Owners of small and middling gardens want their lawn kept short without doing it themselves. They need a robotic lawn mower with a charging dock. It works unattended inside a loop of 0.8 mm boundary wire that the owner lays, returns to the dock when its battery runs low, and goes out again. It will meet trees, garden furniture, stones, rain and, at times, children's hands. Many buyers already own 18 V power tools, so it must run on the same battery pack.

The maker moulds plastics and assembles power tools. Motors and electronic components are bought in. Its mould shop can handle at most three side actions in one mould, and final assembly is done with screwdrivers.

| Need | Target or limit |
|---|---|
| Yearly volume | 20,000 |
| Lawn kept in cut, in a 12-hour day | 500 m² |
| Cutting width | at least 160 mm |
| Cutting height, set by hand | at least from 25 to 50 mm |
| Slope | 20° |
| Mower, length × width × height | at most 600 × 400 × 250 mm |
| Dock's footprint, mower parked | at most 750 × 500 mm |
| Mower, pack and dock together | at most 12 kg |
| Battery pack | 18 V, 62 × 75 × 115 mm, slides in along its 115 mm; largest 6 Ah |
| Running time on 6 Ah | 3.2 h, at a mean draw of 33 W |
| Recharge, untouched | within 3 h |
| Protection | mower IP45, dock IPX4 |
| Safety | IEC 60335-2-107; blades at rest within 2 s of a hand stop or a lift |

# The design

**What the pack and the slope allow**

A 6 Ah pack holds 18 × 6 = 108 Wh, so 3.2 hours leave 33 W for cutting, driving and electronics together. I budget 10.2 kg for mower, pack and dock, and size the drive as if all of it climbed. On 20° that takes 10.2 × 9.81 × sin 20° = 34 N, plus about 9 N if grass drags with a tenth of the weight.

**A cutter that 33 W can turn**

A rigid bar blade would pass every stone's shock into the motor. I choose three thin blades that swing on a disc and fold back. They are 35 × 18 × 0.6 mm, of hardened 420 stainless, on pivots 64.5 mm from the axis, and cut 180 mm wide. At 3,100 rpm their tips run at 29 m/s. A 50 W brushless motor gives the disc 0.15 N m directly, without gears. Each blade screw's shoulder is tightened on its nut, so the plastic disc isn't clamped and the blade stays free.

**Two wheels that turn on the spot**

After a bump the mower must turn away within its own length. A steered axle needs a third drive and room to swing; two driven rear wheels and two front casters need neither. On wheels of 105 mm radius, 44 N asks for 44 × 0.105 / 2 = 2.3 N m each. The 42 mm planetary gearmotors give 3 N m rated and 6 N m peak, and 40 rpm makes 0.44 m/s.

Each shaft runs in two 6800 bearings in a zinc die-cast housing, whose seats are bored after casting. The motors' peak thrust is 2 × 6 / 0.105 = 114 N. Half of it and half the weight, at right angles, make 76 N at the tread. With the bearings side by side, their centres 5 mm apart, the outer one would carry 76 × 20 / 5 = 304 N, against a static rating of 600 to 800 N, depending on the maker. Side loads act at 105 mm: on a 20° cross slope, 17 N a wheel would add 17 × 105 / 5 = 357 N. Together these could reach the lower rating. A 10 mm steel ring between the bearings therefore sets their centres 15 mm apart, and wheels and bumper stand 10 mm further out on each side for it. The outer bearing then carries 76 × 30 / 15 + 17 × 105 / 15 = 271 N, less than half the lower rating. Cross slopes, sharp turns and drops off a kerb still need testing.

**The pack stands between the motors**

The two 78 mm motors lie in line, with the 75 mm side of the pack between them. Laid across the mower, the 115 mm side would add 40 mm of width and pass the 400 mm limit. Laid lengthwise, the pack needs room to slide: its rails engage over 62 mm, so the opening would be 177 mm long. Upright, it drops through a 64 × 79 mm opening, over the driven axle. It stands on bearers above a drained floor.

**Moving the cutter, not the body**

Raising the whole body on its wheels would need linked mechanisms at both ends. Instead the motor stands in a cup that slides in a drum of the tub. A toe on the cup rests on a helical acetal cam under the knob. The cam's lead is 50 mm, so each 72° step gives 10 mm, and five detents cover 20 to 60 mm. Because only weight holds the cup down, it can ride up over a bump, except at the highest setting, where a stop leaves it 1 mm.

The carrier weighs about 8 N and turns the cam back with 8 × 50 / 2π = 64 N mm. The detent ball, pressed with 10 N into notches that end at 44°, at 28 mm radius, holds 10 × tan 44° × 28 = 270 N mm. The cup is PBT-GF30, which hardly swells in the wet; its guide ribs have only 0.3 mm of play.

**Trees, stones and hands**

The bumper floats on four posts, and two springs draw it into vees that centre it. They hold it with 14 N and reach 41 N after 14 mm, which absorbs (14 + 41) / 2 × 0.014 = 0.38 J. A full-speed hit carries up to 1 J, so the drive must brake as soon as the bumper's magnet leaves its switch. Whether that stops the mower in the 10 mm of travel then left is to be tested; if it doesn't, the bumper needs more travel or the mower a lower speed.

A guard surrounds the blades. Its front notches are 8.4 mm wide at most, for grass but not for a 12 mm test finger. Either end of the stop button, an open hatch or a lifted nose clears a latch that brakes all three motors without waiting for the processor. The casters' stems drop 6 mm when the nose is lifted, which takes their magnets from the lift sensors. A lifted tail leaves them loaded, so the drive wheels need lift sensors too, on the same latch; a tilt sensor could act only beyond the 20° slope. How the axles can yield for this has to be worked out.

**Finding the contacts unattended**

The mower follows the wire home, but not exactly. Narrow contacts would need guide rails for the wheels. I use two flat plates on the nose, 35 × 22 mm, and two sprung pins in the dock, 38 mm apart. The pins still meet their plates 16 mm off centre, with 4 N each. The moving parts stay on the dock, and its head is the end stop.

About 19 mm off centre, one pin can bridge the 3 mm gap between the plates while the other still touches. The dock's board therefore sends 5 mA through the pins first. If the plates are bridged, the voltage stays near zero; the board then leaves the charging current off, and the mower backs out and comes in again. At an empty dock the voltage rises to the full 21 V, and the current stays off too; only a mower that needs charging holds it between the two. A transistor on the main board lets current flow only toward the pack, so bridged plates can't short the pack either.

**Few side actions, two halves, one seal**

At 20,000 a year nearly every large piece is injection moulded. Shell, bumper, hatch and dock tower are ASA, which weathers well; the tub and dock plate are PP-GF30; the drive wheels and blade disc are PA6-GF30. The tub uses all three side actions, two for the axle collars and one for the contacts' seats. Drafted walls and ribs let most other pieces leave a two-part mould.

Tub and shell meet on one sponge seal. The shell's rib sinks 1.8 mm into its 4.8 mm back, and eight screws from below hold it. Bosses meet tunnels at the screws, so the squeeze doesn't depend on torque. Screws through the walls of the dry room carry bonded seals, except the cutter motor's, which lie between two O-rings. A membrane plug vents the room.

Motors, pack, bearings and their spacer rings, shaft seals, magnets, Hall switches, connectors and standard fasteners are bought.

**Leads, assembly and service**

Combs on floor and roof keep the leads clear of cam and cup, and the cutter's leads have slack for its travel. The tub is the base piece. Cam, cup and motor go in from above, bellows and clamp ring from below, then drives, contacts and boards. The shell is built aside, its four plugs are seated, and it is screwed down. Casters, bumper, guard, disc, knob and wheels follow.

Blades change from below with one hexagon key, because their nuts are staked into the disc. The wheel covers snap off to reach the wheel screws.

**Check against the brief**

- Volume: suited to 20,000; no mould has more than three side actions.
- Assembly with screwdrivers: not met at the dock's pins, which a spanner must hold while their nuts are tightened. The tower must hold them instead, or the maker must agree to the spanner, which is still to be asked.
- Lawn: to be tested. Two charges in 12 hours give 6.4 h × 285 m²/h = 1,800 m², 3.6 times the lawn, less overlap and turns.
- Cutting width: met, 180 mm. A strip of almost 100 mm stays uncut along walls.
- Cutting height: met, 20 to 60 mm.
- Slope: torque met, 2.3 of 3 N m. Grip on wet grass and the axle bearings on a cross slope are to be tested. There is no mechanical brake; shorted windings and gear friction must hold the mower. Shorted windings brake only what turns, and with the pack out nothing keeps them shorted. If gear friction alone doesn't hold it on 20°, the gearmotors need brakes that grip without current; these add width, and the current that releases them counts in the 33 W.
- Mower size: met as drawn, about 513 × 375 × 223 mm. The changes to axles and bumper, and brakes if they are needed, must share the 25 mm of width that are left.
- Dock footprint: met, 641 × 416 mm, with the parked mower inside it.
- Mass: met, 10.2 kg.
- Pack: met; it fits upright.
- Running time: 108 / 33 = 3.3 h; the mean draw is to be tested.
- Recharge: 6 Ah / 3 A = 2 h, plus the taper at the end, to be tested.
- Guidance by the boundary wire: not shown. The coils and the control that keep the mower inside the loop, bring it home and send it out again have to be worked out and tried on a lawn.
- IP45 and IPX4: to be tested.
- Safety standard and 2 s stop: not met when the tail is lifted; the rest is to be tested. The bumper's nose edge stands 65 mm above the lawn, so the foot probe is the hard case. At the sides the edge is 49 mm up but only 97 mm from the blades, and a flat hand slips under it. It must come down all round, and stand far enough off, that neither a child's foot nor a hand reaches the blades; height and distance have to be found by test, cost clearance over bumps, and must leave the casters room to swivel.

The model that follows has none of the changes to tail and bumper yet. These, the guidance and the slope tests, standstill included, hold up its release.

design.py (build123d, millimetres) builds the pieces and their assembly, and ends with product, the parts list, where each made piece names the folder of its shop programs. Its other words: bodies: what moves as one, the first standing still; joins: how the copies of a body hold; joints: a tree, each at 0 in the pose drawn; stops: copies that meet at the end of a range; followers: pushed along until they touch; springs: their two ends; cables: drawn only; order: each copy with the way it comes from, and how far; show: about six seconds of the product at work; slings: cloth or cord fast to two bodies; yearly: how many are made in a year; spec: the ratings, loads, sizes and flows of such a product; drives: what moves each axis; tools: tool points with their payload. Part 1 of 4:

FILE: design.py
"""Robotic lawn mower on its charging dock. The rear axle lies at x = 0 and the nose points to -x."""
from functools import cache
from math import atan2, cos, degrees, hypot, radians, sin, sqrt, tan

from build123d import *


def polar(radius, angle, at=(0, 0)):
    return at[0] + radius * cos(radians(angle)), at[1] + radius * sin(radians(angle))


def ring_of(diameter, count, first=0, at=(0, 0)):
    return [polar(diameter / 2, first + k * 360 / count, at) for k in range(count)]


DRAFT = tan(radians(1.0))
FINE = tan(radians(0.6))  # ribs, bosses and bores
PILOT_4, PILOT_3 = 3.1, 2.3  # for 3.9 and 2.9 screws in plastics
CLEAR_4, CLEAR_3 = 4.5, 3.4
MAGNET_SEAT, LATCH_SEAT = 6.1, 8.1  # for glued 6 x 3 and 8 x 3 magnets
LAWN = 12  # top of the dock plate, level with the turf

# Shell. Each row is one station from nose to tail: skirt (x, y, top), then chamfer, shoulder, ridge and valley (x, y, z).
SHELL_WALL = 3.5
SHELL_ROWS = [
    ((-377, 0, 152), (-372, 0, 161), (-367, 0, 169), (-361, 0, 176.5), (-352, 0, 178)),
    ((-375, 45, 152), (-370, 44, 161), (-365, 41, 169), (-359, 38, 177), (-350, 35, 178.5)),
    ((-368, 90, 151), (-363, 88, 160), (-360, 80, 170), (-354, 63, 178), (-346, 56, 179)),
    ((-354, 128, 149), (-349, 123, 159), (-347, 106, 177), (-341, 75, 185), (-335, 64, 181)),
    ((-329, 153, 148), (-325, 146, 157), (-325, 119, 185), (-321, 82, 193), (-318, 68, 184.5)),
    ((-290, 161, 147), (-289, 154, 156), (-290, 124, 193), (-290, 88, 203), (-290, 71, 190)),
    ((-240, 162, 146), (-240, 155, 155), (-240, 125, 201), (-240, 90, 212), (-240, 76, 200)),
    ((-190, 162, 146), (-190, 155, 155), (-195, 121, 205), (-195, 88, 217), (-195, 76, 205)),
    ((-152, 161, 146), (-153, 154, 156), (-164, 116, 206), (-164, 85, 218), (-164, 75, 206.5)),
    ((-130, 153, 148), (-133, 147, 157), (-142, 113, 206), (-142, 83, 218), (-142, 73, 206.5)),
    ((-120, 135, 152), (-123, 131, 160), (-123, 110, 206), (-123, 82, 217), (-123, 71, 206.5)),
    ((-105, 123, 157), (-106, 119, 163), (-103, 107, 205), (-103, 80, 216), (-103, 70, 206.5)),
    ((-70, 121, 159), (-70, 117, 164), (-70, 104, 204), (-70, 78, 215), (-70, 68, 206.5)),
    ((0, 121, 159), (0, 117, 164), (0, 102, 202), (0, 76, 213), (0, 67, 206.5)),
    ((62, 121, 159), (62, 117, 164), (52, 100, 198), (43, 73, 210), (40, 66, 206.5)),
    ((101, 112, 159), (99, 108, 164), (85, 90, 195), (68, 66, 209), (59, 59, 206.5)),
    ((118, 78, 159), (114, 77, 164), (101, 63, 194), (78, 45, 208), (66, 40, 206.5)),
    ((123, 0, 159), (119, 0, 164), (106, 0, 194), (82, 0, 208), (69, 0, 206.5)),
]
SHELL_BLENDS = (2.5, 2.5, 3.0, 2.5, 1.5)  # how far each crease is rounded to either side
DECK_FRONT, DECK_REAR, DECK_Z = -228, 35, 203  # where bonnet and deck run in under the console
SKIRT_Z, ARCH_Z, ARCH_X = 113, 156, -128
NOSE_GAP = (72, 50, 150)  # half width below and above, top
BONNET_LINE = [(-339, 0), (-339, 58), (-322, 84), (-299, 118), (-240, 127), (-170, 123), (-140, 121), (-119, 123)]
BONNET_BARS = [(-345, 39), (-351, 28)]  # x, half length
TAIL_PANEL, TAIL_PANEL_Z = [(105.9, 60, 0), (108.7, 36, 300), (110.4, 0, 300)], 168  # a sunk field: its upper edge in plan, and its lower edge
CONSOLE_FOOT = [(-261, 77, 20), (-150, 78, 500), (-46.5, 68, 0)]  # at z = 190
CONSOLE_HEAD = [(-245, 66, 14), (-150, 63, 500), (-47.8, 52, 0)]  # at z = 225
CONSOLE_Z, CONSOLE_KNEE, CONSOLE_SLOPE = 221, -145, 4.4
PLINTH_Z = 207.5
RAIN_X, RAIN_Y, RAIN_Z = -316, 5.5, 180.5
SHELL_RIBS = (-296, -252, -208, -180)  # from the seal out to the fenders
SHELL_SCREWS = [(x, s * y) for x, y in ((-276, 96), (-165, 84), (-38, 75), (68, 68)) for s in (1, -1)]
ROOF_COMBS, ROOF_LANES, ROOF_LANE_Z, LEAD_D = (-70, -150, -236), [44 + 4.4 * k for k in range(6)], 190, 2.4  # they hold the pack's and the stop's leads
KEYPAD_LANES, KEYPAD_LEAD_D = (-32, -28, -24), 2.2

# Keypad
PAD_X, PAD_SIZE, FILM, MEMBRANE = -197, (52, 87), 0.4, 0.2
KEY_X, KEY_YS, KEY = -187, (-30, -10, 10, 30), 12
LAMP_X, LAMP_YS, LAMP_D = -210, (-33, -23, -13, 0, 10, 20, 30), 3
PAD_BOARD, PAD_BOARD_Z = (65, 108), 202.4
PAD_SCREWS = [(PAD_X + i * x, y) for i in (1, -1) for x, y in ((20, 49), (28.5, 0), (20, -49))]
PAD_SOCKET = (-5, -28)
MAT_SIZE, MAT_T = (48, 84), 2
PCB = 1.6

# Hatch, stop button and battery bay
HATCH_FOOT = [(-47, 62, 0), (58, 62, 18)]
HATCH_HEAD = [(-47, 53.5, 0), (51, 52, 12)]
HATCH_WALL = 2.5
HINGE_X, HINGE_Z, HINGE_Y, HINGE_PITCH, HINGE_PIN = -40.5, 214.5, 29, 26, 5.5
HINGE_END, HINGE_REACH = HINGE_PITCH / 2 + 5, 7  # half the length of a block, and the length of its pin
HINGE_SCREWS = [(HINGE_X, s * HINGE_Y + k * HINGE_PITCH / 2) for s in (-1, 1) for k in (-1, 1)]
LATCHES, HATCH_MAGNET, HATCH_MAGNET_Z = [(36, s * 48.5) for s in (-1, 1)], (14, 48.5), PLINTH_Z + 0.7  # 43 mT at its switch, 22 at 2 degrees open
HATCH_GATE, GATE_POCKET = (0, HATCH_FOOT[0][1]), (9, 2.8, 0.8)  # a pocket in the shell, under the hatch's rim, takes the vestige of its gate
COAMING_Z, HATCH_GASKET_T = PLINTH_Z + 4, 2.5
STOP_X, STOP_SIZE, STOP_TOP, STOP_TRAVEL = -11, (39, 88), 232, 3.5
STOP_POST_Y, STOP_POST_Z, STOP_FLOOR = 26, 210.8, 215.5
# A magnet near each end gives its switch 14 mT, and 22 after 1.5 mm. Pressed at one end alone, the button still lowers that magnet by 3 mm.
STOP_MAGNETS, STOP_MAGNET_Z = [(-25, s * 33) for s in (-1, 1)], PLINTH_Z + STOP_TRAVEL + 0.6
BAY_X, BAY_SIZE, BAY_WALL, BAY_FLOOR, BAY_RIM = 15, (66, 79), 2.8, 83, 189.5
PACK_Z, STEP_X, STEP_Z, BEARER_Y = 88, -1, 87, 30  # the pack stands on two bearers, the terminals on a step above the drained floor
DRAIN, DRAIN_D, CATCH_Z = (39, 20), 6, 201.3
BAY_SCREWS = [(BAY_X + i * 24, j * 49) for i in (1, -1) for j in (1, -1)]
PACK = (62, 75, 115)  # 18 V slide pack of 6 Ah
TERMINAL_X, TERMINAL_YS = BAY_X - 24, (-16, 0, 16)

# Height knob and cam
KNOB_X, KNOB_R, KNOB_Z, KNOB_TOP, KNOB_TURN = -103, 38, 212.5, 235, -10
WELL_R, WELL_Z = 42, 211
WELL_DRAIN_Z, WELL_DRAIN_D = WELL_Z + 2.2, 3  # it comes out under the hatch
DETENT_R, DETENT_STEP, NOTCH, END_STOP = 28, 72, 0.9, 10
CAM_R, CAM_LEAD, CAM_FOOT, CAM_MID, CAM_SWEEP = 20, 50, 119, 148, 328
SPINDLE_R = 8

# Tub
TUB = [(-342, 114, 32), (-215, 114, 80), (-120, 94, 80), (92, 94, 30)]
TUB_WALL, TUB_BLEND, RIM_Z, FLOOR_Z, SUMP_Z, SUMP_X = 3.5, 1.2, 158, 114, 72, -58
FLOOR_TOP, TUNNEL_Z = FLOOR_Z + TUB_WALL, 184
SEAL_BACK, SEAL_LIP = 4.8, 3  # the housing seal, over the rim and beside it
DRUM_R, DRUM_Z, ARM_REST_Z = 31.4, (100, 157), 134
MAIN_X, MAIN_BOARD, MAIN_Z = -254, (84, 150), 129
MAIN_SCREWS = [(MAIN_X + i * 36, j * 69) for i in (1, -1) for j in (1, -1)]
SENSOR_X, SENSOR_BOARD, SENSOR_Z = -314, (28, 204), 142
SENSOR_SCREWS = [(SENSOR_X, y) for y in (-74, -18, 18, 74)]
HALL_X, HALL_Y, HALL_PITCH, HALL_HIGH = -303, 47, 16, 7
FLOOR_COMBS, FLOOR_LANES, FLOOR_LANE_Z = (-80, -152), [(46, 3.6), (53, 3)], 132  # y and diameter of each wheel motor's two leads
TOUCH_X, TOUCH_Y, CONTACT_Z = -366, 19, 137  # where the dock's pins meet the nose contacts
NOSE_PLATE, NOSE_T, NOSE_Y = (35, 22), 1.2, 12  # each plate takes its pin up to 16 mm off centre; y of its stud
NOSE_X = TOUCH_X + NOSE_T

# Drive wheels
WHEEL_R, TYRE_R, RIM_R = 105, 95, 85
AXLE_Z = LAWN + WHEEL_R
WHEEL_Y, TREAD = 140, 37  # inner face, width
LUGS, LUG_LONG = 15, 17
WEB_Z = 14  # from the wheel's inner face
COVER_R, COVER_Z, COVER_CROWN, COVER_DOME, CROWN_WALL = 82.3, 36, 47, 580, 2.2
INSERT_R, INSERT_CHORD, INSERT_Z = 79, 37, 39.5
BAND = [(-18, 46), (-39, 69)]
WHEEL_TURNS = (5.5, 70)  # left, right
COLLAR_Y, COLLAR_R, AXLE_SCREW = 104, 25, 27
GEAR_Y, GEAR_R, GEAR_LONG, GEAR_PCD, SHAFT_R, SHAFT_FLATS = 124, 21, 78, 35, 5, 8

# Cutter at the middle one of its five heights
CUTTER_X, CUT_R, LIFT = -165, 90, 20
BLADE_Z = LAWN + 40
BLADE, BLADE_EYE = (35, 18, 0.6), 10
PIVOT_R = round(sqrt(CUT_R**2 - (BLADE[1] / 2) ** 2) - BLADE[0] + BLADE_EYE, 1)
DISC_R, DISC_Z, DISC_DISH, HUB_PCD = 73, BLADE_Z + 1, 9, 28
HUB_Z = DISC_Z + DISC_DISH + 3
GUARD_R, GUARD_Z = 96, BLADE_Z + 23
CUP_R, CUP_RIB_R, CUP_Z, CUP_TOP = 30.5, 34, GUARD_Z + 2.5, 160
CUP_RIB = [(CUP_R - 2, -2.6), (CUP_RIB_R, -1.6), (CUP_RIB_R, 1.6), (CUP_R - 2, 2.6)]
CUP_PLAY = 0.3  # round each guide rib
MOTOR_Z, MOTOR_R, MOTOR_PCD, MOTOR_PILOT = CUP_Z + 12, 21, 25, 3
CUTTER_SEAL, CUTTER_SEAL_Z = (8, 14, 4), CUP_Z + 3.5
GUARD_NOTCHES, GUARD_PITCH, GUARD_FIN_R = 11, 10, 105
GUARD_SCREWS = ring_of(49, 4, 45)
RING_SCREWS = ring_of(124, 6, 30)

# Casters and bumper
CASTER_X, CASTER_Y, TRAIL, CASTER_R, CASTER_W, DROP = -314, 96, 18, 35, 24, 6
CASTER_Z = LAWN + CASTER_R
FORK_Z, BUSH_Z, STEM_R, BUSH_SCREWS = 85, (98, 122), 3.75, [(-12, -23), (12, -23)]
BUMPER = [(-392, 0, 500), (-382, 112, 90), (-331, 187, 60), (-100, 187, 0)]
BUMPER_TOP, BUMPER_WALL, BUMPER_LOW, BUMPER_HIGH = 111, 3.5, 61, 77
BUMPER_TRAVEL, BUMPER_SWAY, BUMPER_YAW = 14, 6, 2.5  # it floats backward, to either side and about z
BUMPER_GROOVES = [s * (12.5 + 25 * k) for k in range(6) for s in (1, -1)]
FRONT_POSTS, VEE_POSTS = ([(x, s * y) for s in (1, -1)] for x, y in ((-322, 41), (-200, 91)))
BUMPER_POSTS, POST_D, VEE = FRONT_POSTS + VEE_POSTS, 7.6, 35  # at this slope the vees centre the bumper, and yield to 28 N from the side
BUMPER_MAGNET_Z = FLOOR_Z - 3.7  # 43 mT at the switch above it, 22 once it has moved 3.8 mm any way
SPRING_X, SPRING_Y, SPRING_LONG = -322, 12, 34  # rear end of each bumper spring

# Dock
PLATE = [(-513, 83, 14), (-408, 187, 70), (128, 209, 18)]
PLATE_WALL, PLATE_SKIRT, RAMP_X, RAMP_SLIT, PEG_BLEND = 3.5, 10, 88, 3, 1.2
PEGS = [(x, s * y) for x, y in ((-416, 125), (-183, 155), (60, 181)) for s in (1, -1)]
SLOT_X, SLOT_PITCH, SLOT_W, SLOT_COUNT, SLOT_SPREAD = -391, 16.5, 9.5, 27, 0.045
SLOT_ROWS = [(12, 68), (81, 119), (128, 165)]  # from and to in y, at the first slot
TOWER_X, TOWER_FRONT, TOWER_WALL = -451, -400, 3
TOWER_ARCH = [(108, -10, 0), (104, 98, 200), (59, 182, 24)]  # y, z, radius
COVER_ARCH = [(80, -10, 0), (75, 95, 200), (56, 160, 16)]
COVER_X, COVER_LEAN, COVER_WALL = -498, 3, 3
TONGUE_YS, TONGUE_W = (-58, 0, 58), 14
TOWER_SCREWS = [(x, s * y) for x, y in ((-442, 86), (-421, 44)) for s in (1, -1)]
TOWER_PEG, TOWER_PEG_Z, CUP_WALL = 7.8, 6.2, 2.6  # the tower's screw bosses are its pilots, in cups of the plate
CUP_ROOM = [(1, 1.6), (1, 1.6), (0, 0), (0, 1.2)]  # added in x and y: the inner right cup locates the tower, the inner left one is a slot that squares it, the outer two are free
PANEL_X, PANEL_Z, PANEL_SLOPE, PANEL_SIZE, PANEL_LAMPS = -418, 165.5, 32, (30, 64), (-20, 0, 20)
HEAD_TIP, HEAD_Y, HEAD_Z = TOWER_FRONT + 28, (33, 28), (125, 149)
HEAD_SCREW_Y, PIN_GUIDE, PIN_IN, PIN_OUT = 7, 7.3, 6.5, 6  # how far a docked pin can still go in, and how far it comes out
HEAD_DRAIN = (4, 8)  # depth and width of each drain slot
DOCK_BOARD, DOCK_BOARD_X, DOCK_BOARD_Z = (68, 90), -425, 82
DOCK_SCREWS = [(s * 27, DOCK_BOARD_Z + k * 22) for s in (1, -1) for k in (1, -1)]
CABLE_Y = 44  # the supply lead's notch in plate and cover
INLET_X, INLET, INLET_FOOT = -468, (14, 24, 19), 2.5
INLET_SCREWS = [(INLET_X, s * 19) for s in (1, -1)]
TERMINAL_BLOCKS = (14, -17)  # y of the adapter's and the boundary wire's
WIRE_HOLE, WIRE_HOLE_D = (-456, -13), 6  # one end of the boundary wire comes up here

ADD, CUT, KEEP = Mode.ADD, Mode.SUBTRACT, Mode.INTERSECT
ALONG_X = Plane.YZ  # sketches in (y, z), built toward +x
ALONG_Y = Plane.XZ  # sketches in (x, z), built toward -y


def both(half):
    """A closed outline, anticlockwise, from its corners on the +y side listed toward +x."""
    return [(x, -y, *r) for x, y, *r in half] + [p for p in half[::-1] if p[1]]


def arch(half):
    """A closed outline from its corners on the right, listed upward."""
    return half + [(-u, v, r) for u, v, r in half[::-1]]


def oblong(size, radius=0, at=(0, 0)):
    return [(at[0] + i * size[0] / 2, at[1] + j * size[1] / 2, radius) for i, j in ((-1, -1), (1, -1), (1, 1), (-1, 1))]


def outline(corners, z=0, grow=0):
    """The wire through corners (x, y, radius), anticlockwise, moved outward by grow."""
    points, bends = [Vector(c[0], c[1], z) for c in corners], []
    for k, p in enumerate(points):
        a, b = (p - points[k - 1]).normalized(), (points[(k + 1) % len(points)] - p).normalized()
        turn = atan2(a.cross(b).Z, a.dot(b))
        side, out = (1 if turn > 0 else -1), Vector(a.Y + b.Y, -a.X - b.X).normalized()
        p += out * (grow / cos(turn / 2))
        r = max(corners[k][2] + side * grow, 0.3) if len(corners[k]) > 2 and corners[k][2] else 0
        back = r * abs(tan(turn / 2))
        bends.append((p - a * back, p - out * (side * r * (1 / cos(turn / 2) - 1)), p + b * back, r))
    edges = []
    for (start, middle, end, r), after in zip(bends, bends[1:] + bends[:1]):
        if r:
            edges.append(Edge.make_three_point_arc(start, middle, end))
        if (after[0] - end).length > 1e-6:
            edges.append(Edge.make_line(end, after[0]))
    return Wire(edges)


def stack(corners, *levels, on=Plane.XY):
    """A solid through one outline at levels (z, grow)."""
    wires = [outline(corners, *level) for level in levels]
    if any(c[2:] and c[2] for c in corners):
        return on * Solid.make_loft(wires, ruled=True)
    loops = [[e.position_at(0) for e in w.order_edges()] for w in wires]
    sides = [Face(Wire.make_polygon([a[k - 1], a[k], b[k], b[k - 1]])) for a, b in zip(loops, loops[1:]) for k in range(len(a))]
    return on * Solid(Shell(sides + [Face(wires[0]), Face(wires[-1])])).fix()


def prism(corners, z0, z1, draft=0, on=Plane.XY):
    """The outline from z0 to z1, narrowing by draft."""
    if draft:
        return stack(corners, (z0, 0), (z1, -draft * abs(z1 - z0)), on=on)
    return on * Solid.extrude(Face(outline(corners, z0)), (0, 0, z1 - z0))


def block(x0, x1, y0, y1, z0, z1):
    return Solid.make_box(abs(x1 - x0), abs(y1 - y0), abs(z1 - z0), Plane((min(x0, x1), min(y0, y1), min(z0, z1))))


def spun(profile, at=(0, 0), on=Plane.XY):
    """The profile (r, z, radius) revolved about the upright through at."""
    return on * (Pos(*at) * Solid.revolve(Plane.XZ * Face(outline(profile)), 360, Axis.Z))


def rod(d, z0, z1, at=(0, 0), draft=0, on=Plane.XY):
    """A round of diameter d at z0, which widens by draft toward z1."""
    return spun([(0, z0), (d / 2, z0), (d / 2 + draft * abs(z1 - z0), z1), (0, z1)], at, on)


def boss(d, bore, tip, root, at=(0, 0), on=Plane.XY, deep=0):
    """A screw boss with a lead-in at its tip, cored down to its root unless a depth is given."""
    way, long = (1 if root > tip else -1), abs(root - tip)
    floor = [(bore / 2 - FINE * long, root)] if not deep else [(0, root), (0, tip + way * deep), (bore / 2 - FINE * deep, tip + way * deep)]
    return spun([(bore / 2, tip + way * 0.4), (bore / 2 + 0.4, tip), (d / 2, tip), (d / 2 + FINE * long, root), *floor], at, on)


def fence(corners, width, tip, root, on=Plane.XY):
    """A rib that runs round inside an outline and thickens toward its root."""
    grow, past = FINE * abs(root - tip), 0.01 * (root - tip)
    return stack(corners, (tip, 0), (root, grow), on=on) - stack(corners, (tip - past, -width), (root + past, -width - grow), on=on)


def rib(a, b, width, tip, root, on=Plane.XY):
    """A straight rib from a to b that thickens toward its root."""
    place = Pos((a[0] + b[0]) / 2, (a[1] + b[1]) / 2) * Rot(0, 0, degrees(atan2(b[1] - a[1], b[0] - a[0])))
    return on * (place * prism(oblong((hypot(b[0] - a[0], b[1] - a[1]), width)), tip, root, -FINE))


def comb(x, lanes, z, root):
    """A rib across y whose slots grip leads (y, diameter) at height z."""
    way = 1 if root > z else -1
    tip, ys = z - 4 * way, [y for y, _ in lanes]
    return rib((x, min(ys) - 3.4), (x, max(ys) + 3.4), 1.5, tip, root) - [prism(oblong((6, d - 0.1), 0, (x, y)), z + way * (d / 2 + 0.2), tip - way, -2 * DRAFT) for y, d in lanes]


def magnet_stem(seat, z, root, at):
    """A tube that hangs from root; a 3 mm magnet is glued in against its shoulder, flush with z."""
    r = seat / 2
    return Pos(*at) * Rot(0, 0, 180) * spun([(r - 0.55, root), (r - 0.35, z + 3), (r, z + 3), (r, z), (r + 1.2, z), (r + 1.2 + FINE * (root - z), root)])


def strip(path, width):
    """The outline of a band along a path of points (u, v, bend radius)."""
    left, right = [], []
    for k, c in enumerate(path):
        p = Vector(c[0], c[1])
        a = (p - Vector(*path[k - 1][:2])).normalized() if k else (Vector(*path[1][:2]) - p).normalized()
        b = (Vector(*path[k + 1][:2]) - p).normalized() if k < len(path) - 1 else a
        turn = atan2(a.cross(b).Z, a.dot(b))
        out, r = Vector(a.Y + b.Y, -a.X - b.X).normalized() * (width / 2 / cos(turn / 2)), c[2] if len(c) > 2 else 0
        right.append(((p + out).X, (p + out).Y, r and r + width * (turn > 0)))
        left.append(((p - out).X, (p - out).Y, r and r + width * (turn < 0)))
    return right + left[::-1]


def spiral(count, *shapes, first=0):
    """Copies of shapes, evenly spaced about the z axis."""
    return [Rot(0, 0, first + k * 360 / count) * s for k in range(count) for s in shapes]


def inside_corners(part, *levels):
    """The edges where two faces meet in a sharp hollow: all of them, or those that lie level at the heights given."""
    normals, corners = {}, ShapeList()
    for face in part.faces():
        for edge in face.edges():
            if edge.length > 0.01 and (not levels or any(all(abs((edge @ t).Z - z) < 0.01 for t in (0, 0.5, 1)) for z in levels)):
                normal = face.normal_at(edge @ 0.5)
                if normal.cross(normals.setdefault(edge, normal)).dot(edge % 0.5) < -0.5:
                    corners.append(edge)
    return corners


# ---------------------------------------------------------------- shell

@cache
def shell_skin(wall=0.0):
    """The sculpted body of the shell, or the room that lies one wall inside it."""
    rows = []
    for skirt, *upper in SHELL_ROWS:
        low = Vector(skirt[0], skirt[1]) + Vector(skirt[0] + 130, skirt[1] * 2.5).normalized() * 1.6
        valley = upper[-1]
        deck = (DECK_FRONT + (valley[0] - SHELL_ROWS[0][4][0]) * (DECK_REAR - DECK_FRONT) / (SHELL_ROWS[-1][4][0] - SHELL_ROWS[0][4][0]), valley[1] / 2, DECK_Z)
        rows.append([Vector(low.X, low.Y, 100), Vector(skirt), *map(Vector, upper), Vector(deck)])
    steps = [0.0]
    for a, b in zip(rows, rows[1:]):
        steps.append(steps[-1] + ((b[2] - a[2]).length + (b[4] - a[4]).length) / 2)

    def curve(points):
        ends = [Vector(0, (points[1].Y - points[0].Y) / steps[1], 0), Vector(0, (points[-1].Y - points[-2].Y) / (steps[-1] - steps[-2]), 0)]
        return Edge.make_spline(points, ends, parameters=steps, scale=False)

    if wall:
        lines = [curve([row[i] for row in rows]) for i in range(7)]
        for j, row in enumerate(rows):
            moved = []
            for i, p in enumerate(row):
                along = lines[i].tangent_at(p) if 0 < j < len(rows) - 1 else Vector(0, -1 if j else 1, 0)
                n, m = ((row[k + 1] - row[k]).cross(along).normalized() for k in (max(i - 1, 0), min(i, 5)))
                moved.append(p - (n + m) * (wall / (1 + n.dot(m))))
            moved[0], moved[-1] = Vector(moved[0].X, moved[0].Y, 100 - wall), Vector(row[-1].X, row[-1].Y, DECK_Z - wall)
            rows[j] = [Vector(p.X, p.Y * (0 < j < len(rows) - 1), p.Z) for p in moved]
    last, faces = curve([row[0] for row in rows]), []
    foot = last
    for i, blend in enumerate(SHELL_BLENDS, 1):
        before, after = ([row[i] + (row[k] - row[i]).normalized() * min(blend, 0.35 * (row[k] - row[i]).length) for row in rows] for k in (i - 1, i + 1))
        crown = [(a + b) / 4 + row[i] / 2 for a, b, row in zip(before, after, rows)]
        edges = [curve(before), curve(crown), curve(after)]
        faces += Shell.make_loft([Wire(last), Wire(edges[0])], ruled=True).faces() + Shell.make_loft([Wire(e) for e in edges]).faces()
        last = edges[2]
    head = curve([row[-1] for row in rows])
    faces += Shell.make_loft([Wire(last), Wire(head)], ruled=True).faces()
    faces += [f.mirror(Plane.XZ) for f in faces] + [Face(Wire([e, e.mirror(Plane.XZ)])) for e in (foot, head)]
    return Solid(Shell(faces)).fix()


def console_z(x):
    return CONSOLE_Z - max(CONSOLE_KNEE - x, 0) * tan(radians(CONSOLE_SLOPE))


PAD_PLANE = Plane((PAD_X, 0, console_z(PAD_X)), x_dir=(cos(radians(CONSOLE_SLOPE)), 0, sin(radians(CONSOLE_SLOPE))), z_dir=(-sin(radians(CONSOLE_SLOPE)), 0, cos(radians(CONSOLE_SLOPE))))
SEAL_LINE = both(TUB)
BAY = oblong(BAY_SIZE, 6, (BAY_X, 0))
BAY_FRONT, BAY_MOUTH = BAY_X - BAY_SIZE[0] / 2, oblong((BAY_SIZE[0] - 1.6, BAY_SIZE[1]), 6, (BAY_X - 0.8, 0))  # the mouth keeps the pack against its catch


def tub_side(x):
    """Half the width of the tub's rim."""
    (x0, y0, _), (x1, y1, _) = TUB[1:3]
    return y0 + (y1 - y0) * min(max((x - x0) / (x1 - x0), 0), 1)


@cache
def shell_body(wall=0.0):
    """Skin, console and hatch seat, less the knob's well and the rain dimple."""
    with BuildPart() as console:
        add(Solid.make_loft([outline(both(CONSOLE_FOOT), 190 - wall, -1.08 * wall), outline(both(CONSOLE_HEAD), 225 - wall, -1.08 * wall)], ruled=True))
        add(prism([(-280, 180), (-30, 180), (-30, CONSOLE_Z - wall), (CONSOLE_KNEE, CONSOLE_Z - wall, 400), (-280, console_z(-280) - wall)], -90, 90, on=ALONG_Y), mode=KEEP)
        fillet([e for e in console.edges() if e.bounding_box().min.Z > 210 - wall and e.center().X < -49 - wall and e.bounding_box().min.Y * e.bounding_box().max.Y > -2900 * (e.center().X < -230)], wall / 2 or 2.5)
    with BuildPart() as plinth:
        add(stack(both([(-56, 63, 0), (59, 63, 19)]), (195, 0.8 - wall), (PLINTH_Z - wall, -wall)))
        if wall:
            fillet(plinth.edges().group_by(Axis.Z)[-1].filter_by(lambda e: e.center().X > -50), wall / 2)
    with BuildPart() as body:
        add(shell_skin(wall))
        add(console.part)
        add(plinth.part)
        add(spun([(0, WELL_Z - wall), (WELL_R - 1.5 + wall, WELL_Z - wall, 1 + wall), (WELL_R + 0.5 + wall, 224), (0, 224)], (KNOB_X, 0)), mode=CUT)
        add(stack(oblong((12, 23), 5.5, (RAIN_X, 0)), (RAIN_Z - wall, 0.6 * wall), (RAIN_Z + 9, 5.4 + 1.2 * wall)), mode=CUT)
    return body.part


def shell_openings():
    """All that is cut off the shell's lower edge: skirt, wheel arches and the gap for the charging head."""
    low, high, top = NOSE_GAP
    edge = prism([(-400, 90), (150, 90), (150, ARCH_Z), (ARCH_X + 6, ARCH_Z, 3), (ARCH_X, ARCH_Z - 14, 10), (ARCH_X - 2, SKIRT_Z, 6), (-400, SKIRT_Z)], -180, 180, on=ALONG_Y)
    return edge + prism(arch([(low + 4, 105, 0), (high + 2, top, 8)]), -400, -350, on=ALONG_X)


ROOF_HALL_POINTS = [(x, y + k * HALL_PITCH / 2) for x, y in STOP_MAGNETS for k in (-1, 1)] + [(HATCH_MAGNET[0] + k * HALL_PITCH / 2, HATCH_MAGNET[1]) for k in (-1, 1)]


def well_drain():
    return rod(WELL_DRAIN_D, KNOB_X + WELL_R - 4, HATCH_FOOT[0][0] + 3, (0, WELL_DRAIN_Z), on=ALONG_X)


@cache
def make_shell():
    ceiling, parting = PLINTH_Z - SHELL_WALL, PLINTH_Z - SHELL_WALL / 2
    detent = (KNOB_X - DETENT_R, 0)
    with BuildPart() as room:  # the inside, with what hangs from the roof left standing
        add(shell_body(SHELL_WALL))
        add([stack(SEAL_LINE, (RIM_Z + 3, -0.95), (224, -0.3)) - stack(SEAL_LINE, (RIM_Z + 2, -2.55), (225, -3.2)),
             *[boss(7.6, PILOT_4, TUNNEL_Z, 224, at) for at in SHELL_SCREWS],
             *[rib((x, s * (tub_side(x) - 1.6)), (x, s * 165), 1.4, RIM_Z + 7, 215) for x in SHELL_RIBS for s in (1, -1)],
             *[boss(6, PILOT_3, PAD_BOARD_Z + PCB, 224, at) for at in PAD_SCREWS],
             fence(oblong((MAT_SIZE[0] - 1, MAT_SIZE[1] - 1), 4, (PAD_X, 0)), 1.3, PAD_BOARD_Z + PCB + MAT_T - 0.5, 224),
             *[boss(7.6, PILOT_4, BAY_RIM, 210, at) for at in BAY_SCREWS],
             stack(BAY, (BAY_RIM + 2, 2.2), (210, 2.5)),
             *[boss(6, PILOT_3, ceiling - HALL_HIGH, 210, at) for at in ROOF_HALL_POINTS],
             *[comb(x, [(y, LEAD_D) for y in ROOF_LANES], ROOF_LANE_Z, 224) for x in ROOF_COMBS],
             comb(ROOF_COMBS[-1], [(y, KEYPAD_LEAD_D) for y in KEYPAD_LANES], ROOF_LANE_Z, 224),
             rib((KNOB_X + WELL_R, 0), (HATCH_FOOT[0][0], 0), 6, WELL_Z - 1.5, 224),  # round the well's drain
             *[rib((CUTTER_X + 6 - u, s * 28.5 - v), (CUTTER_X + 6 + u, s * 28.5 + v), 1.4, CUP_TOP + LIFT + 1, 224) for s in (1, -1) for u, v in ((4, 0), (0, 3.5))],  # upper stops of the cutter
             rod(23, 200, 210, (KNOB_X, 0), FINE), rod(10, 194, 210, detent, FINE)], mode=CUT)
    with BuildPart() as shell:
        add(shell_body())
        # styling lines on the bonnet and the sunk field on the tail
        lines = [prism(strip([(x, -y) for x, y in BONNET_LINE[:0:-1]] + BONNET_LINE[1:], 1.4), 165, 225)]
        lines += [block(x - 0.7, x + 0.7, -half, half, 165, 225) for x, half in BONNET_BARS]
        lines += [prism([(130, -TAIL_PANEL[0][1]), (130, TAIL_PANEL[0][1]), *TAIL_PANEL, *[(x, -y, r) for x, y, r in TAIL_PANEL[1::-1]]], TAIL_PANEL_Z, 200)]
        add(Compound(lines).cut(shell_skin(0.6)), mode=CUT)
        # coaming round the battery opening, seats of the latch magnets, detent guide, spindle collar and the knob's end stop
        add([stack(BAY, (PLINTH_Z - 1, 2.2), (COAMING_Z - 1, 2.1), (COAMING_Z, 1.3)), *[rod(LATCH_SEAT + 2.4, PLINTH_Z + 3.2, PLINTH_Z - 1, at, FINE) for at in LATCHES],
             rod(10, KNOB_Z - 0.5, WELL_Z - 1, detent, DRAFT), rod(23, KNOB_Z - 0.5, WELL_Z - 1, (KNOB_X, 0), DRAFT),
             prism([polar(r, s * END_STOP, (KNOB_X, 0)) for r, s in ((31.2, -1), (34.8, -1), (34.8, 1), (31.2, 1))], WELL_Z + 5, WELL_Z - 1, -FINE)])
        add([room.part, shell_openings()], mode=CUT)
        add([stack(BAY_MOUTH, (BAY_RIM, 0.25), (parting, 0), (215, 0.2)), well_drain(),
             *[rod(LATCH_SEAT, PLINTH_Z + 0.2, 215, at) for at in LATCHES],
             *[rod(4.2, 203, 209, at) for at in HINGE_SCREWS],
             Pos(*HATCH_GATE) * prism(oblong(GATE_POCKET[:2], 1, (0, -GATE_POCKET[1] / 2)), PLINTH_Z - GATE_POCKET[2], PLINTH_Z + 1, -DRAFT),
             *[rod(4.2, 175, 184, (RAIN_X, s * RAIN_Y)) for s in (1, -1)],
             spun([(0, 199), (SPINDLE_R + 0.8, 199), (SPINDLE_R + 0.28, 200.6), (SPINDLE_R + 0.18, KNOB_Z - 2.9), (SPINDLE_R + 1.58, KNOB_Z - 2.9), (SPINDLE_R + 1.58, 213), (0, 213)], (KNOB_X, 0)),
             rod(6.3, 196, 214, detent, FINE),
             prism(oblong(PAD_SIZE, 4), -FILM - MEMBRANE, 2, on=PAD_PLANE),
             *[prism(oblong(*KEY_HOLE, (KEY_X, y)), 210, 222, FINE) for y in KEY_YS],
             *[rod(LAMP_HOLE, 210, 222, (LAMP_X, y)) for y in LAMP_YS]], mode=CUT)
        # the catch for the pack's latch, with its lead-in
        tooth = prism([(BAY_FRONT - 1, CATCH_Z), (BAY_FRONT + 1.64, CATCH_Z), (BAY_FRONT + 1.7, parting), (BAY_FRONT - 0.2, PLINTH_Z + 3), (BAY_FRONT - 1, PLINTH_Z + 3)], -12, 12, on=ALONG_Y)
        add(tooth & stack(oblong((20, 20), 0, (BAY_FRONT, 0)), (CATCH_Z - 1, -0.1), (parting, 0), (PLINTH_Z + 4, -0.1)))
    return shell.part


def keypad_spot(x, y):
    return (x - PAD_X) / cos(radians(CONSOLE_SLOPE)), y


PAD_FILM = oblong((PAD_SIZE[0] - 0.5, PAD_SIZE[1] - 0.5), 3.8)
KEY_HOLE, LAMP_HOLE = ((KEY + 0.8, KEY + 0.8), 4.4), LAMP_D + 0.5


def make_keypad_membrane():
    """A film of clear polyurethane rubber without holes, bonded to the shell: it keeps the rain out, and stretches as the keys are pressed through it."""
    with BuildPart() as membrane:
        with BuildSketch():
            add(Face(outline(PAD_FILM)))
        extrude(amount=MEMBRANE)
    return membrane.part


def make_keypad_film():
    """The dark face of the panel; keys and lamps show in its windows, through the membrane."""
    with BuildPart() as film:
        with BuildSketch():
            add(Face(outline(PAD_FILM)))
            with Locations([keypad_spot(KEY_X, y) for y in KEY_YS]):
                RectangleRounded(*KEY_HOLE[0], KEY_HOLE[1], mode=CUT)
            with Locations([keypad_spot(LAMP_X, y) for y in LAMP_YS]):
                Circle(LAMP_HOLE / 2, mode=CUT)
        extrude(amount=FILM)
    return film.part


def make_key_mat():
    """Four keys on thin webs and seven light pipes; its rim is a second seal behind the membrane."""
    z = PAD_BOARD_Z + PCB
    with BuildPart() as mat:
        add(prism(oblong(MAT_SIZE, 4.5, (PAD_X, 0)), z, z + MAT_T))
        add([prism(oblong((KEY, KEY), 4, (KEY_X, y)), z + 1, 222, FINE) for y in KEY_YS])
        add([rod(LAMP_D, z + 1, 222, (LAMP_X, y), -FINE) for y in LAMP_YS])
        add(prism(oblong((80, 100)), -FILM - MEMBRANE, 20, on=PAD_PLANE), mode=CUT)
        add([prism(oblong((KEY + 4, KEY + 4), 5, (KEY_X, y)), z - 1, z + MAT_T - 0.7, DRAFT) for y in KEY_YS], mode=CUT)
        add([rod(9, z, z + 1.7, (KEY_X, y)) for y in KEY_YS], mode=CUT)
        pins = (PAD_X + PAD_SOCKET[0], PAD_SOCKET[1])  # a blister over the socket's pins, which stand 1.8 above the board
        add(prism(oblong((6.4, 19.4), 2, pins), z + 1, z + 3.8, DRAFT))
        add(prism(oblong((4, 17), 1, pins), z - 1, z + 2.6, DRAFT), mode=CUT)
        add([prism(oblong((4, 4), 1, (LAMP_X, y)), z - 1, z + 1.2, DRAFT) for y in LAMP_YS], mode=CUT)
    return mat.part


# ---------------------------------------------------------------- hatch and stop button

STOP = oblong(STOP_SIZE, 9, (STOP_X, 0))
HATCH_SWING, HINGE_EYE = CONSOLE_Z - HINGE_Z - 0.02, HINGE_PIN + 0.25
STOP_POSTS, SLEEVE_TOP = [(STOP_X, s * STOP_POST_Y) for s in (-1, 1)], STOP_TOP - STOP_TRAVEL - 3
GASKET_SEAT_Z, EYE_Y = STOP_FLOOR - 0.9 * HATCH_WALL, HINGE_Y + HINGE_END + 0.3


@cache
def hatch_body(wall=0.0):
    with BuildPart() as body:
        foot, head = ([(x - 5 * (k == 0), y, r) for k, (x, y, r) in enumerate(half)] for half in (HATCH_FOOT, HATCH_HEAD))
        lean = (HATCH_FOOT[0][1] - HATCH_HEAD[0][1]) / (CONSOLE_Z - PLINTH_Z)
        add(Solid.make_loft([outline(both(foot), PLINTH_Z - wall, wall * (lean - hypot(1, lean))), outline(both(head), CONSOLE_Z - wall, wall * (lean - hypot(1, lean)))], ruled=True))
        if not wall:
            fillet([e for e in body.edges().group_by(Axis.Z)[-1] if e.center().X > -45], 2.5)
        add(stack(STOP, (STOP_FLOOR - 0.9 * wall, 0.4 + 0.8 * wall), (CONSOLE_Z + 1, 0.7 + 0.8 * wall)), mode=CUT)
    return body.part


def finger_notch():
    return prism(arch([(13, PLINTH_Z - 1, 0), (12, PLINTH_Z + 2.5, 1.5)]), HATCH_FOOT[1][0] - 6, HATCH_FOOT[1][0] + 2, on=ALONG_X)


@cache
def make_hatch():
    with BuildPart() as hatch:
        add(hatch_body())
        add(hatch_body(HATCH_WALL) + block(-60, -45, -52, 52, 200, CONSOLE_Z - HATCH_WALL), mode=CUT)
        fillet(inside_corners(hatch.part, CONSOLE_Z - HATCH_WALL), 1.2)  # under the roof
        # seats of the magnets, lugs for the hinge pins, and a rib that backs the gasket behind the button's well
        roof, half = CONSOLE_Z - HATCH_WALL / 2, HINGE_EYE / 2 + 1.8
        lugs = [prism([(HINGE_X - half, HINGE_Z - half, half - 0.1), (HINGE_X + half, HINGE_Z - half, half - 0.1), (HINGE_X + half + 0.2, roof), (HINGE_X - half - 0.2, roof)], s * EYE_Y, s * 70, on=ALONG_Y)
                & prism(oblong((20, 30), 0, (HINGE_X, -s * (EYE_Y + 15))), roof + 0.5, PLINTH_Z, FINE) for s in (1, -1)]
        add([part & hatch_body(HATCH_WALL / 3) for part in lugs + [magnet_stem(LATCH_SEAT, COAMING_Z - 0.3, roof, at) for at in LATCHES]])
        with BuildSketch(ALONG_Y):
            with Locations((HINGE_X - 15, HINGE_Z)):
                Rectangle(30, 30)
            with Locations((HINGE_X, HINGE_Z)):
                Circle(HATCH_SWING, mode=CUT)
        extrude(amount=70, both=True, mode=CUT)
        add(magnet_stem(MAGNET_SEAT, HATCH_MAGNET_Z, roof, HATCH_MAGNET))
        add((stack(BAY, (GASKET_SEAT_Z, 1.5), (roof, 1.6)) - stack(BAY, (GASKET_SEAT_Z - 1, -0.1), (roof + 1, -0.2))) - stack(STOP, (PLINTH_Z, 1.5), (CONSOLE_Z, 1.5)))
        # greased sleeves guide the button's posts and keep the rain in its well, which drains ahead of the coaming
        middle = STOP_FLOOR - 0.45 * HATCH_WALL
        add([rod(10, end, middle, at, FINE) for at in STOP_POSTS for end in (SLEEVE_TOP, STOP_POST_Z)])
        add([stack(oblong((6.1, 7), 3, at), (STOP_POST_Z - 1, 0.06), (middle, 0), (SLEEVE_TOP + 1, 0.13)) for at in STOP_POSTS], mode=CUT)
        add([rod(9.4, middle - 2, middle + 2, at) for at in STOP_MAGNETS] + [rod(3.5, middle - 2, middle + 2, (STOP_MAGNETS[0][0], 0)), finger_notch()], mode=CUT)
        add(rod(HINGE_EYE, -70, 70, (HINGE_X, HINGE_Z), on=ALONG_Y), mode=CUT)  # the eyes come out through the sides, for the mould's pins
    return hatch.part


HATCH_GASKET, HATCH_GASKET_HOLE = (oblong((BAY_SIZE[0] + 2 * grow, BAY_SIZE[1] + 2 * grow), BAY[0][2] + grow) for grow in (2, -1.2))


def make_hatch_gasket():
    """The coaming sinks 30% into it, against about 9 N."""
    with BuildPart() as gasket:
        with BuildSketch():
            add(Face(outline(HATCH_GASKET)))
            add(Face(outline(HATCH_GASKET_HOLE)), mode=CUT)
        extrude(amount=HATCH_GASKET_T)
    return gasket.part


def make_hinge_block():
    """Stands on z = 0 over its two screws; its pin points to +y."""
    high, half, end = HINGE_Z - PLINTH_Z, 3.6, HINGE_END
    with BuildPart() as part:
        add(prism(arch([(half - 0.1, 0, 0), (half + 0.05, high + half, half - 0.1)]), -end - 1, end + 1, on=ALONG_Y))
        add(stack(oblong((10, 2 * end)), (0, -0.1), (high, 0), (high + half + 1, -0.1)), mode=KEEP)
        add(spun([(0, end - 1), (HINGE_PIN / 2, end - 1), (HINGE_PIN / 2, end + HINGE_REACH), (HINGE_PIN / 2 - 0.4, end + HINGE_REACH + 0.4), (0, end + HINGE_REACH + 0.4)], (0, -high), on=Plane.XZ.rotated((180, 0, 0))))
        add([rod(PILOT_4, 0, high + 2.1, (0, s * HINGE_PITCH / 2), -FINE) for s in (1, -1)] + [prism(oblong((3, HINGE_PITCH - 8), 1.2), -1, high + 1.4, FINE)], mode=CUT)
    return part.part


STOP_FOOT = STOP_FLOOR + STOP_TRAVEL


@cache
def make_stop_button():
    with BuildPart() as button:
        add(prism(STOP, STOP_FOOT, STOP_TOP, 2 * DRAFT))
        fillet(button.edges().group_by(Axis.Z)[-1], 3)
        add(stack(STOP, (STOP_FOOT - 1, -2.1), (STOP_TOP - 3.2, -2.6), (STOP_TOP - 2.2, -3.6)), mode=CUT)
        add([boss(5.7, PILOT_3, STOP_POST_Z, STOP_TOP - 2, at) for at in STOP_POSTS])
        add([magnet_stem(MAGNET_SEAT, STOP_MAGNET_Z, STOP_TOP - 1.5, at) for at in STOP_MAGNETS])
    return button.part


# ---------------------------------------------------------------- battery bay

RAIL_X = BAY_X - PACK[0] / 2 + 9

def bay_step(wall=0.0):
    """All that lies under the step in the bay's floor, or one wall further out."""
    return prism([(-40, 70), (STEP_X + 0.6 - wall, 70), (STEP_X - wall, STEP_Z - wall), (-40, STEP_Z - wall)], -60, 60, on=ALONG_Y)


@cache
def make_battery_bay():
    deep, terminal = BAY_RIM - BAY_FLOOR, make_pack_terminal()
    with BuildPart() as bay:
        add(stack(BAY, (BAY_FLOOR - BAY_WALL, BAY_WALL - FINE * deep), (BAY_RIM - 1, BAY_WALL)) - bay_step(BAY_WALL))
        add(prism(oblong((BAY_SIZE[0] + 12, BAY_SIZE[1] + 29), 9, (BAY_X, 0)), BAY_RIM, BAY_RIM - 2.5, DRAFT))
        add(stack(BAY, (BAY_FLOOR, -FINE * (deep + 1)), (BAY_RIM + 1, 0)) - bay_step(), mode=CUT)
        fillet(inside_corners(bay.part), BAY_WALL / 2)
        # rails with a lead-in hold the pack within 0.4 mm of the middle as it meets the blades; water runs off under it, round the bearers' ends
        wall, top = stack(BAY, (BAY_FLOOR - 2, 0), (BAY_RIM, 1.2)) - bay_step(BAY_WALL / 2), PACK_Z + 62
        add([(rib((RAIL_X, s * 35.35), (RAIL_X, s * 40.2), 1.4, top, STEP_Z - 1) - prism([(-35, top - 8), (35, top - 8), (40, top + 1), (-40, top + 1)], -20, 20, on=ALONG_X)) & wall for s in (1, -1)])
        add([rib((BAY_FRONT - 1, s * BEARER_Y), (BAY_X + 25, s * BEARER_Y), 1.8, PACK_Z, BAY_FLOOR - 1) & wall for s in (1, -1)])
        add([rod(CLEAR_4, BAY_RIM - 4, BAY_RIM + 1, at) for at in BAY_SCREWS] + [rod(DRAIN_D, BAY_FLOOR - 4, BAY_FLOOR + 1, DRAIN)], mode=CUT)
        add([place * terminal for place in TERMINAL_PLACES], mode=CUT)  # they are moulded in
    return bay.part


GASKET, GASKET_T = oblong((BAY_SIZE[0] + 9, BAY_SIZE[1] + 9), 10), 3


def make_bay_gasket():
    with BuildPart() as gasket:
        with BuildSketch():
            add(Face(outline(GASKET)))
            RectangleRounded(*BAY_SIZE, BAY[0][2], mode=CUT)
        extrude(amount=GASKET_T)
    return gasket.part


TERMINAL = [(-3.15, -9, 1), (3.15, -9, 1), (3.15, 0), (4.5, 0), (4.5, 20, 2.5), (-4.5, 20, 2.5), (-4.5, 0), (-3.15, 0)]
TERMINAL_T, TERMINAL_HOLE, TERMINAL_EYES = 0.8, 1.7, (-BAY_WALL / 2, -6)  # one keys the plastic, the lead is soldered into the other
TERMINAL_PLACES = [Pos(TERMINAL_X, y + TERMINAL_T / 2, STEP_Z) * Rot(90, 0, 0) for y in TERMINAL_YS]


def make_pack_terminal():
    with BuildPart() as blade:
        add(prism(TERMINAL, 0, TERMINAL_T))
        add([rod(TERMINAL_HOLE, -1, 2, (0, y)) for y in TERMINAL_EYES], mode=CUT)
    return blade.part


PACK_FRONT, PACK_TOP, LATCH_TRAVEL = BAY_X - PACK[0] / 2, PACK_Z + PACK[2], 2.5
LATCH_Z = (CATCH_Z - 6, CATCH_Z - 0.4)


def make_pack_latch():
    """The pack's own sprung slide: a thumb pad and the hook that lies under the shell's catch."""
    (low, top), x0 = LATCH_Z, PACK_FRONT
    with BuildPart() as latch:
        add(prism([(x0, low), (x0 + 18, low), (x0 + 18, PACK_TOP + 1), (x0 + 8, PACK_TOP + 1), (x0 + 8, top), (x0 - 1.7, top), (x0 - 1.7, top - 1.2)], -8, 8, on=ALONG_Y))
    return latch.part


def make_battery_pack():
    x0 = PACK_FRONT
    with BuildPart() as pack:
        add(prism(oblong(PACK[:2], 7, (BAY_X, 0)), PACK_Z, PACK_TOP))
        fillet(pack.edges().group_by(Axis.Z)[-1], 5)
        add([block(RAIL_X - 1.7, RAIL_X + 1.7, s * 34.5, s * 40, PACK_Z - 1, PACK_Z + 70) for s in (1, -1)], mode=CUT)
        jaws = arch([(2.4, PACK_Z - 1, 0), (TERMINAL_T / 2, PACK_Z + 4, 0), (TERMINAL_T / 2, PACK_Z + 24, 0)])  # a funnel leads each blade between its sprung jaws
        add([Pos(0, y) * prism(jaws, x0 - 1, TERMINAL_X + 5, on=ALONG_X) for y in TERMINAL_YS], mode=CUT)
        add([block(x0 - 1, x0 + 18 + LATCH_TRAVEL, -8.1, 8.1, LATCH_Z[0], LATCH_Z[1] + 0.1), block(x0 + 8, x0 + 18 + LATCH_TRAVEL, -8.1, 8.1, LATCH_Z[0], PACK_TOP + 1)], mode=CUT)
        add(prism(oblong((18, 50), 6, (BAY_X + 14, 0)), PACK_TOP - 16, PACK_TOP + 1), mode=CUT)  # the grip
    return pack.part


# ---------------------------------------------------------------- height knob and cam

def spigot(play=0):
    """The flatted top of the cam's spindle."""
    return rod(10 + play, *SPIGOT_Z, draft=-FINE) & prism(oblong((12, 7 + play)), *SPIGOT_Z, FINE)


SPIGOT_Z = (KNOB_Z, 228)
KNOB_RIM, KNOB_WALL, HOOK_R = 223, 2.2, 13.5


def knob_body(wall=0.0):
    lobes = [c for k in range(4) for c in ((*polar(22.5, 90 * k - 21), 5), (*polar(39, 90 * k - 9.5), 0), (*polar(39, 90 * k + 9.5), 0), (*polar(22.5, 90 * k + 21), 5))]
    with BuildPart() as body:
        add(stack(lobes, (KNOB_RIM - 6, 1 - wall), (KNOB_TOP + 1, -0.6 - wall)))
        add(spun([(0, 210), (KNOB_R - wall - 0.3, 210), (KNOB_R - wall - 1, KNOB_TOP - 4 - wall / 2, 4), (KNOB_R - 7 - wall / 2, KNOB_TOP - wall, 4), (0, KNOB_TOP - wall)]), mode=KEEP)
        add(spun([(0, KNOB_Z - wall), (KNOB_R - wall, KNOB_Z - wall), (KNOB_R - 0.3 - wall, KNOB_RIM - 2 - wall / 2, 2), (KNOB_R - 6 - wall / 2, KNOB_RIM - wall), (0, KNOB_RIM - wall)]))
    return Rot(0, 0, KNOB_TURN) * body.part


@cache
def make_knob():
    with BuildPart() as ribs:  # detent track, hub and end stops
        add(spun([(DETENT_R - 1, KNOB_Z), (DETENT_R + 1, KNOB_Z), (DETENT_R + 1.25, KNOB_TOP), (DETENT_R - 1.25, KNOB_TOP)]))
        add(rod(14.6, KNOB_Z, KNOB_TOP, draft=FINE))
        add(spiral(4, rib((6.5, 0), (10.5, 0), 1.4, KNOB_Z, KNOB_TOP), first=45))  # they keep the O-ring in its seat
        add([rib(polar(DETENT_R, a), polar(KNOB_R - 1, a), 2.2, KNOB_Z, KNOB_TOP) for s in (1, -1) for a in [s * (2 * DETENT_STEP + END_STOP + 3)]])
        add(knob_body(KNOB_WALL / 2), mode=KEEP)
    with BuildPart() as knob:
        add(knob_body())
        add(knob_body(KNOB_WALL), mode=CUT)
        fillet([e for e in inside_corners(knob.part) if e.bounding_box().max.Z > KNOB_RIM + 2], KNOB_WALL / 2)  # inside the lobes
        fillet([e for e in inside_corners(knob.part) if e.center().Z > KNOB_RIM - 1.5], KNOB_WALL / 2)  # at the lobes' roots
        add(ribs.part)
        fillet([e for e in inside_corners(knob.part, KNOB_RIM - KNOB_WALL) if e.length > 15], KNOB_WALL / 2)  # along the detent track
        add(spun([(0, SPIGOT_Z[1]), (17, SPIGOT_Z[1]), (17.3, KNOB_TOP - 1), (0, KNOB_TOP - 1)]))
        fillet(inside_corners(knob.part, SPIGOT_Z[1]), KNOB_WALL / 2)  # round the hub
        fillet([e for e in inside_corners(knob.part) if e.length > 10 and hypot(e.center().X, e.center().Y) < 8], 0.7)  # between the hub and its ribs
        fillet([e for e in inside_corners(knob.part, KNOB_TOP - KNOB_WALL) if hypot(e.center().X, e.center().Y) < 20], 0.6)  # under the cap's seat
        add(spun([(0, SPIGOT_Z[1] + 2), (14.9, SPIGOT_Z[1] + 2, 0.8), (14.97, KNOB_TOP + 1), (0, KNOB_TOP + 1)]), mode=CUT)
        add(spiral(2, block(HOOK_R - 2.4, HOOK_R + 0.1, -2.7, 2.7, SPIGOT_Z[1] - 1, SPIGOT_Z[1] + 3)), mode=CUT)  # for the cap's hooks
        add([spigot(0.15), rod(CLEAR_4, 220, 240)], mode=CUT)
        add(spiral(5, rod(6.4, DETENT_R - 2.5, DETENT_R + 2.5, (0, KNOB_Z + NOTCH - 3.2), on=ALONG_X), first=180), mode=CUT)
    return knob.part


def hook_gaps():
    return spiral(2, block(11, 16, -4, 4, SPIGOT_Z[1] - 4, KNOB_TOP - 1.3))


def make_knob_cap():
    floor, roof = SPIGOT_Z[1], KNOB_TOP - 1.3
    with BuildPart() as cap:
        add(spun([(0, KNOB_TOP + 0.2), (0, roof), (13.3, roof), (13.4, floor + 2), (14.1, floor + 2), (14.75, floor + 2.9), (14.8, KNOB_TOP + 0.2, 0.6)]))
        add(hook_gaps(), mode=CUT)
        # two hooks with a ramp each way, and two nicks to prise it out by
        add(spiral(2, prism([(HOOK_R - 1.1, roof + 0.5), (HOOK_R - 1, floor - 2.2), (HOOK_R - 0.2, floor - 2.2), (HOOK_R + 0.55, floor - 0.7), (HOOK_R + 0.55, floor - 0.45), (HOOK_R, floor), (HOOK_R, roof + 0.5)], -2.5, 2.5, on=ALONG_Y)))
        add(spiral(2, block(14.1, 16, -2, 2, floor + 2, KNOB_TOP + 1)), mode=CUT)
    return cap.part


@cache
def make_height_cam():
    """A spindle with a helical wall round it; the wall's middle height faces the cutter."""
    first = 180 - CAM_SWEEP / 2
    start = CAM_MID - CAM_LEAD * CAM_SWEEP / 720
    with BuildPart() as wall:
        add(spun([(CAM_R - 1.7, CAM_FOOT + 1), (CAM_R + 1.7, CAM_FOOT + 1), (CAM_R + 1.1, 176), (CAM_R - 1.1, 176)]))
        for half in (0, 1):
            angles = [half * CAM_SWEEP / 2 + k * CAM_SWEEP / 24 for k in range(13)]
            sections = [Wire.make_polygon([(*polar(r, first + a), start + CAM_LEAD * a / 360 + up) for r, up in ((16, 0), (24, 0), (24, 60), (16, 60))]) for a in angles]
            add(Solid.make_loft(sections), mode=CUT)
        add(Solid.make_loft([outline([(2, 0), polar(32, -first - lean), polar(32, first + lean)], z) for z, lean in ((CAM_FOOT + 2, 4), (180, 8))], ruled=True), mode=CUT)
    with BuildPart() as cam:
        add(spun([(0, CAM_FOOT), (CAM_R + 2.6, CAM_FOOT), (CAM_R + 2.5, CAM_FOOT + 2.8), (SPINDLE_R + 2, CAM_FOOT + 2.8), (SPINDLE_R + 1.2, 199.7), (SPINDLE_R + 0.08, 199.7), (SPINDLE_R - 0.06, KNOB_Z - 0.6), (SPINDLE_R - 0.6, KNOB_Z), (0, KNOB_Z)]))
        add(spigot())
        add(wall.part)
        fillet([e for e in inside_corners(cam.part, CAM_FOOT + 2.8) if e.geom_type == GeomType.CIRCLE and e.radius < CAM_R], 1.4)
        add(spun([(0, CAM_FOOT - 1), (7.5, CAM_FOOT - 1), (7.5, CAM_FOOT), (7, CAM_FOOT + 0.5), (6.2, 196), (5.3, 198), (5.15, KNOB_Z - 3, 1.4), (0, KNOB_Z - 3)]), mode=CUT)
        add(rod(PILOT_4, SPIGOT_Z[1], KNOB_Z, draft=-FINE), mode=CUT)  # blind, so that no water gets in by the screw
    return cam.part


# ---------------------------------------------------------------- tub and bumper

SIDES = [Plane((0, 0, AXLE_Z), x_dir=(-s, 0, 0), z_dir=(0, s, 0)) for s in (-1, 1)]  # left and right, z outward
AXLE_SCREWS = [(i * AXLE_SCREW, j * AXLE_SCREW) for i in (1, -1) for j in (1, -1)]
CASTERS = [Pos(CASTER_X, s * CASTER_Y) for s in (-1, 1)]
BUSH_POINTS = [(CASTER_X + x, s * (CASTER_Y + y)) for s in (-1, 1) for x, y in BUSH_SCREWS]
RING_POINTS = [(CUTTER_X + x, y) for x, y in RING_SCREWS]
HALL_POINTS = [(HALL_X, s * HALL_Y + k * HALL_PITCH / 2) for s in (-1, 1) for k in (-1, 1)]
DOME_TOP, VENT, VENT_D, DRAIN_Z = 138, (72, 22), 6, BAY_FLOOR - BAY_WALL - 2
POST_Z, BUMPER_PLAY = BUMPER_TOP - BUMPER_WALL, 0.5  # the bumper lies on the washers of its posts


@cache
def tub_body(wall=0.0):
    low = -DRAFT * (RIM_Z - SUMP_Z - 5) - wall
    with BuildPart() as body:
        add(stack(SEAL_LINE, (SUMP_Z + wall, low - 4 + 0.6 * wall), (SUMP_Z + 5 + 0.4 * wall, low), (RIM_Z + wall, DRAFT * wall - wall)))
        add(prism([(-360, 60), (SUMP_X + wall + 1, 60), (SUMP_X + wall, FLOOR_Z + wall, 2 + wall), (-360, FLOOR_Z + wall)], -130, 130, on=ALONG_Y), mode=CUT)
    return body.part


def under(at):
    """The height of the tub's underside at a point."""
    return SUMP_Z if at[0] > SUMP_X else FLOOR_Z


def drum(wall, z0, z1):
    """The bore for the motor cup with its two greased grooves, or the wall round it; it widens toward z1."""
    groove = stack(CUP_RIB, (z0, wall + CUP_PLAY), (z1, wall + CUP_PLAY + FINE * abs(z1 - z0)))
    return Pos(CUTTER_X) * rod(2 * (DRUM_R + wall), z0, z1, draft=FINE).fuse(*spiral(2, groove, first=90))
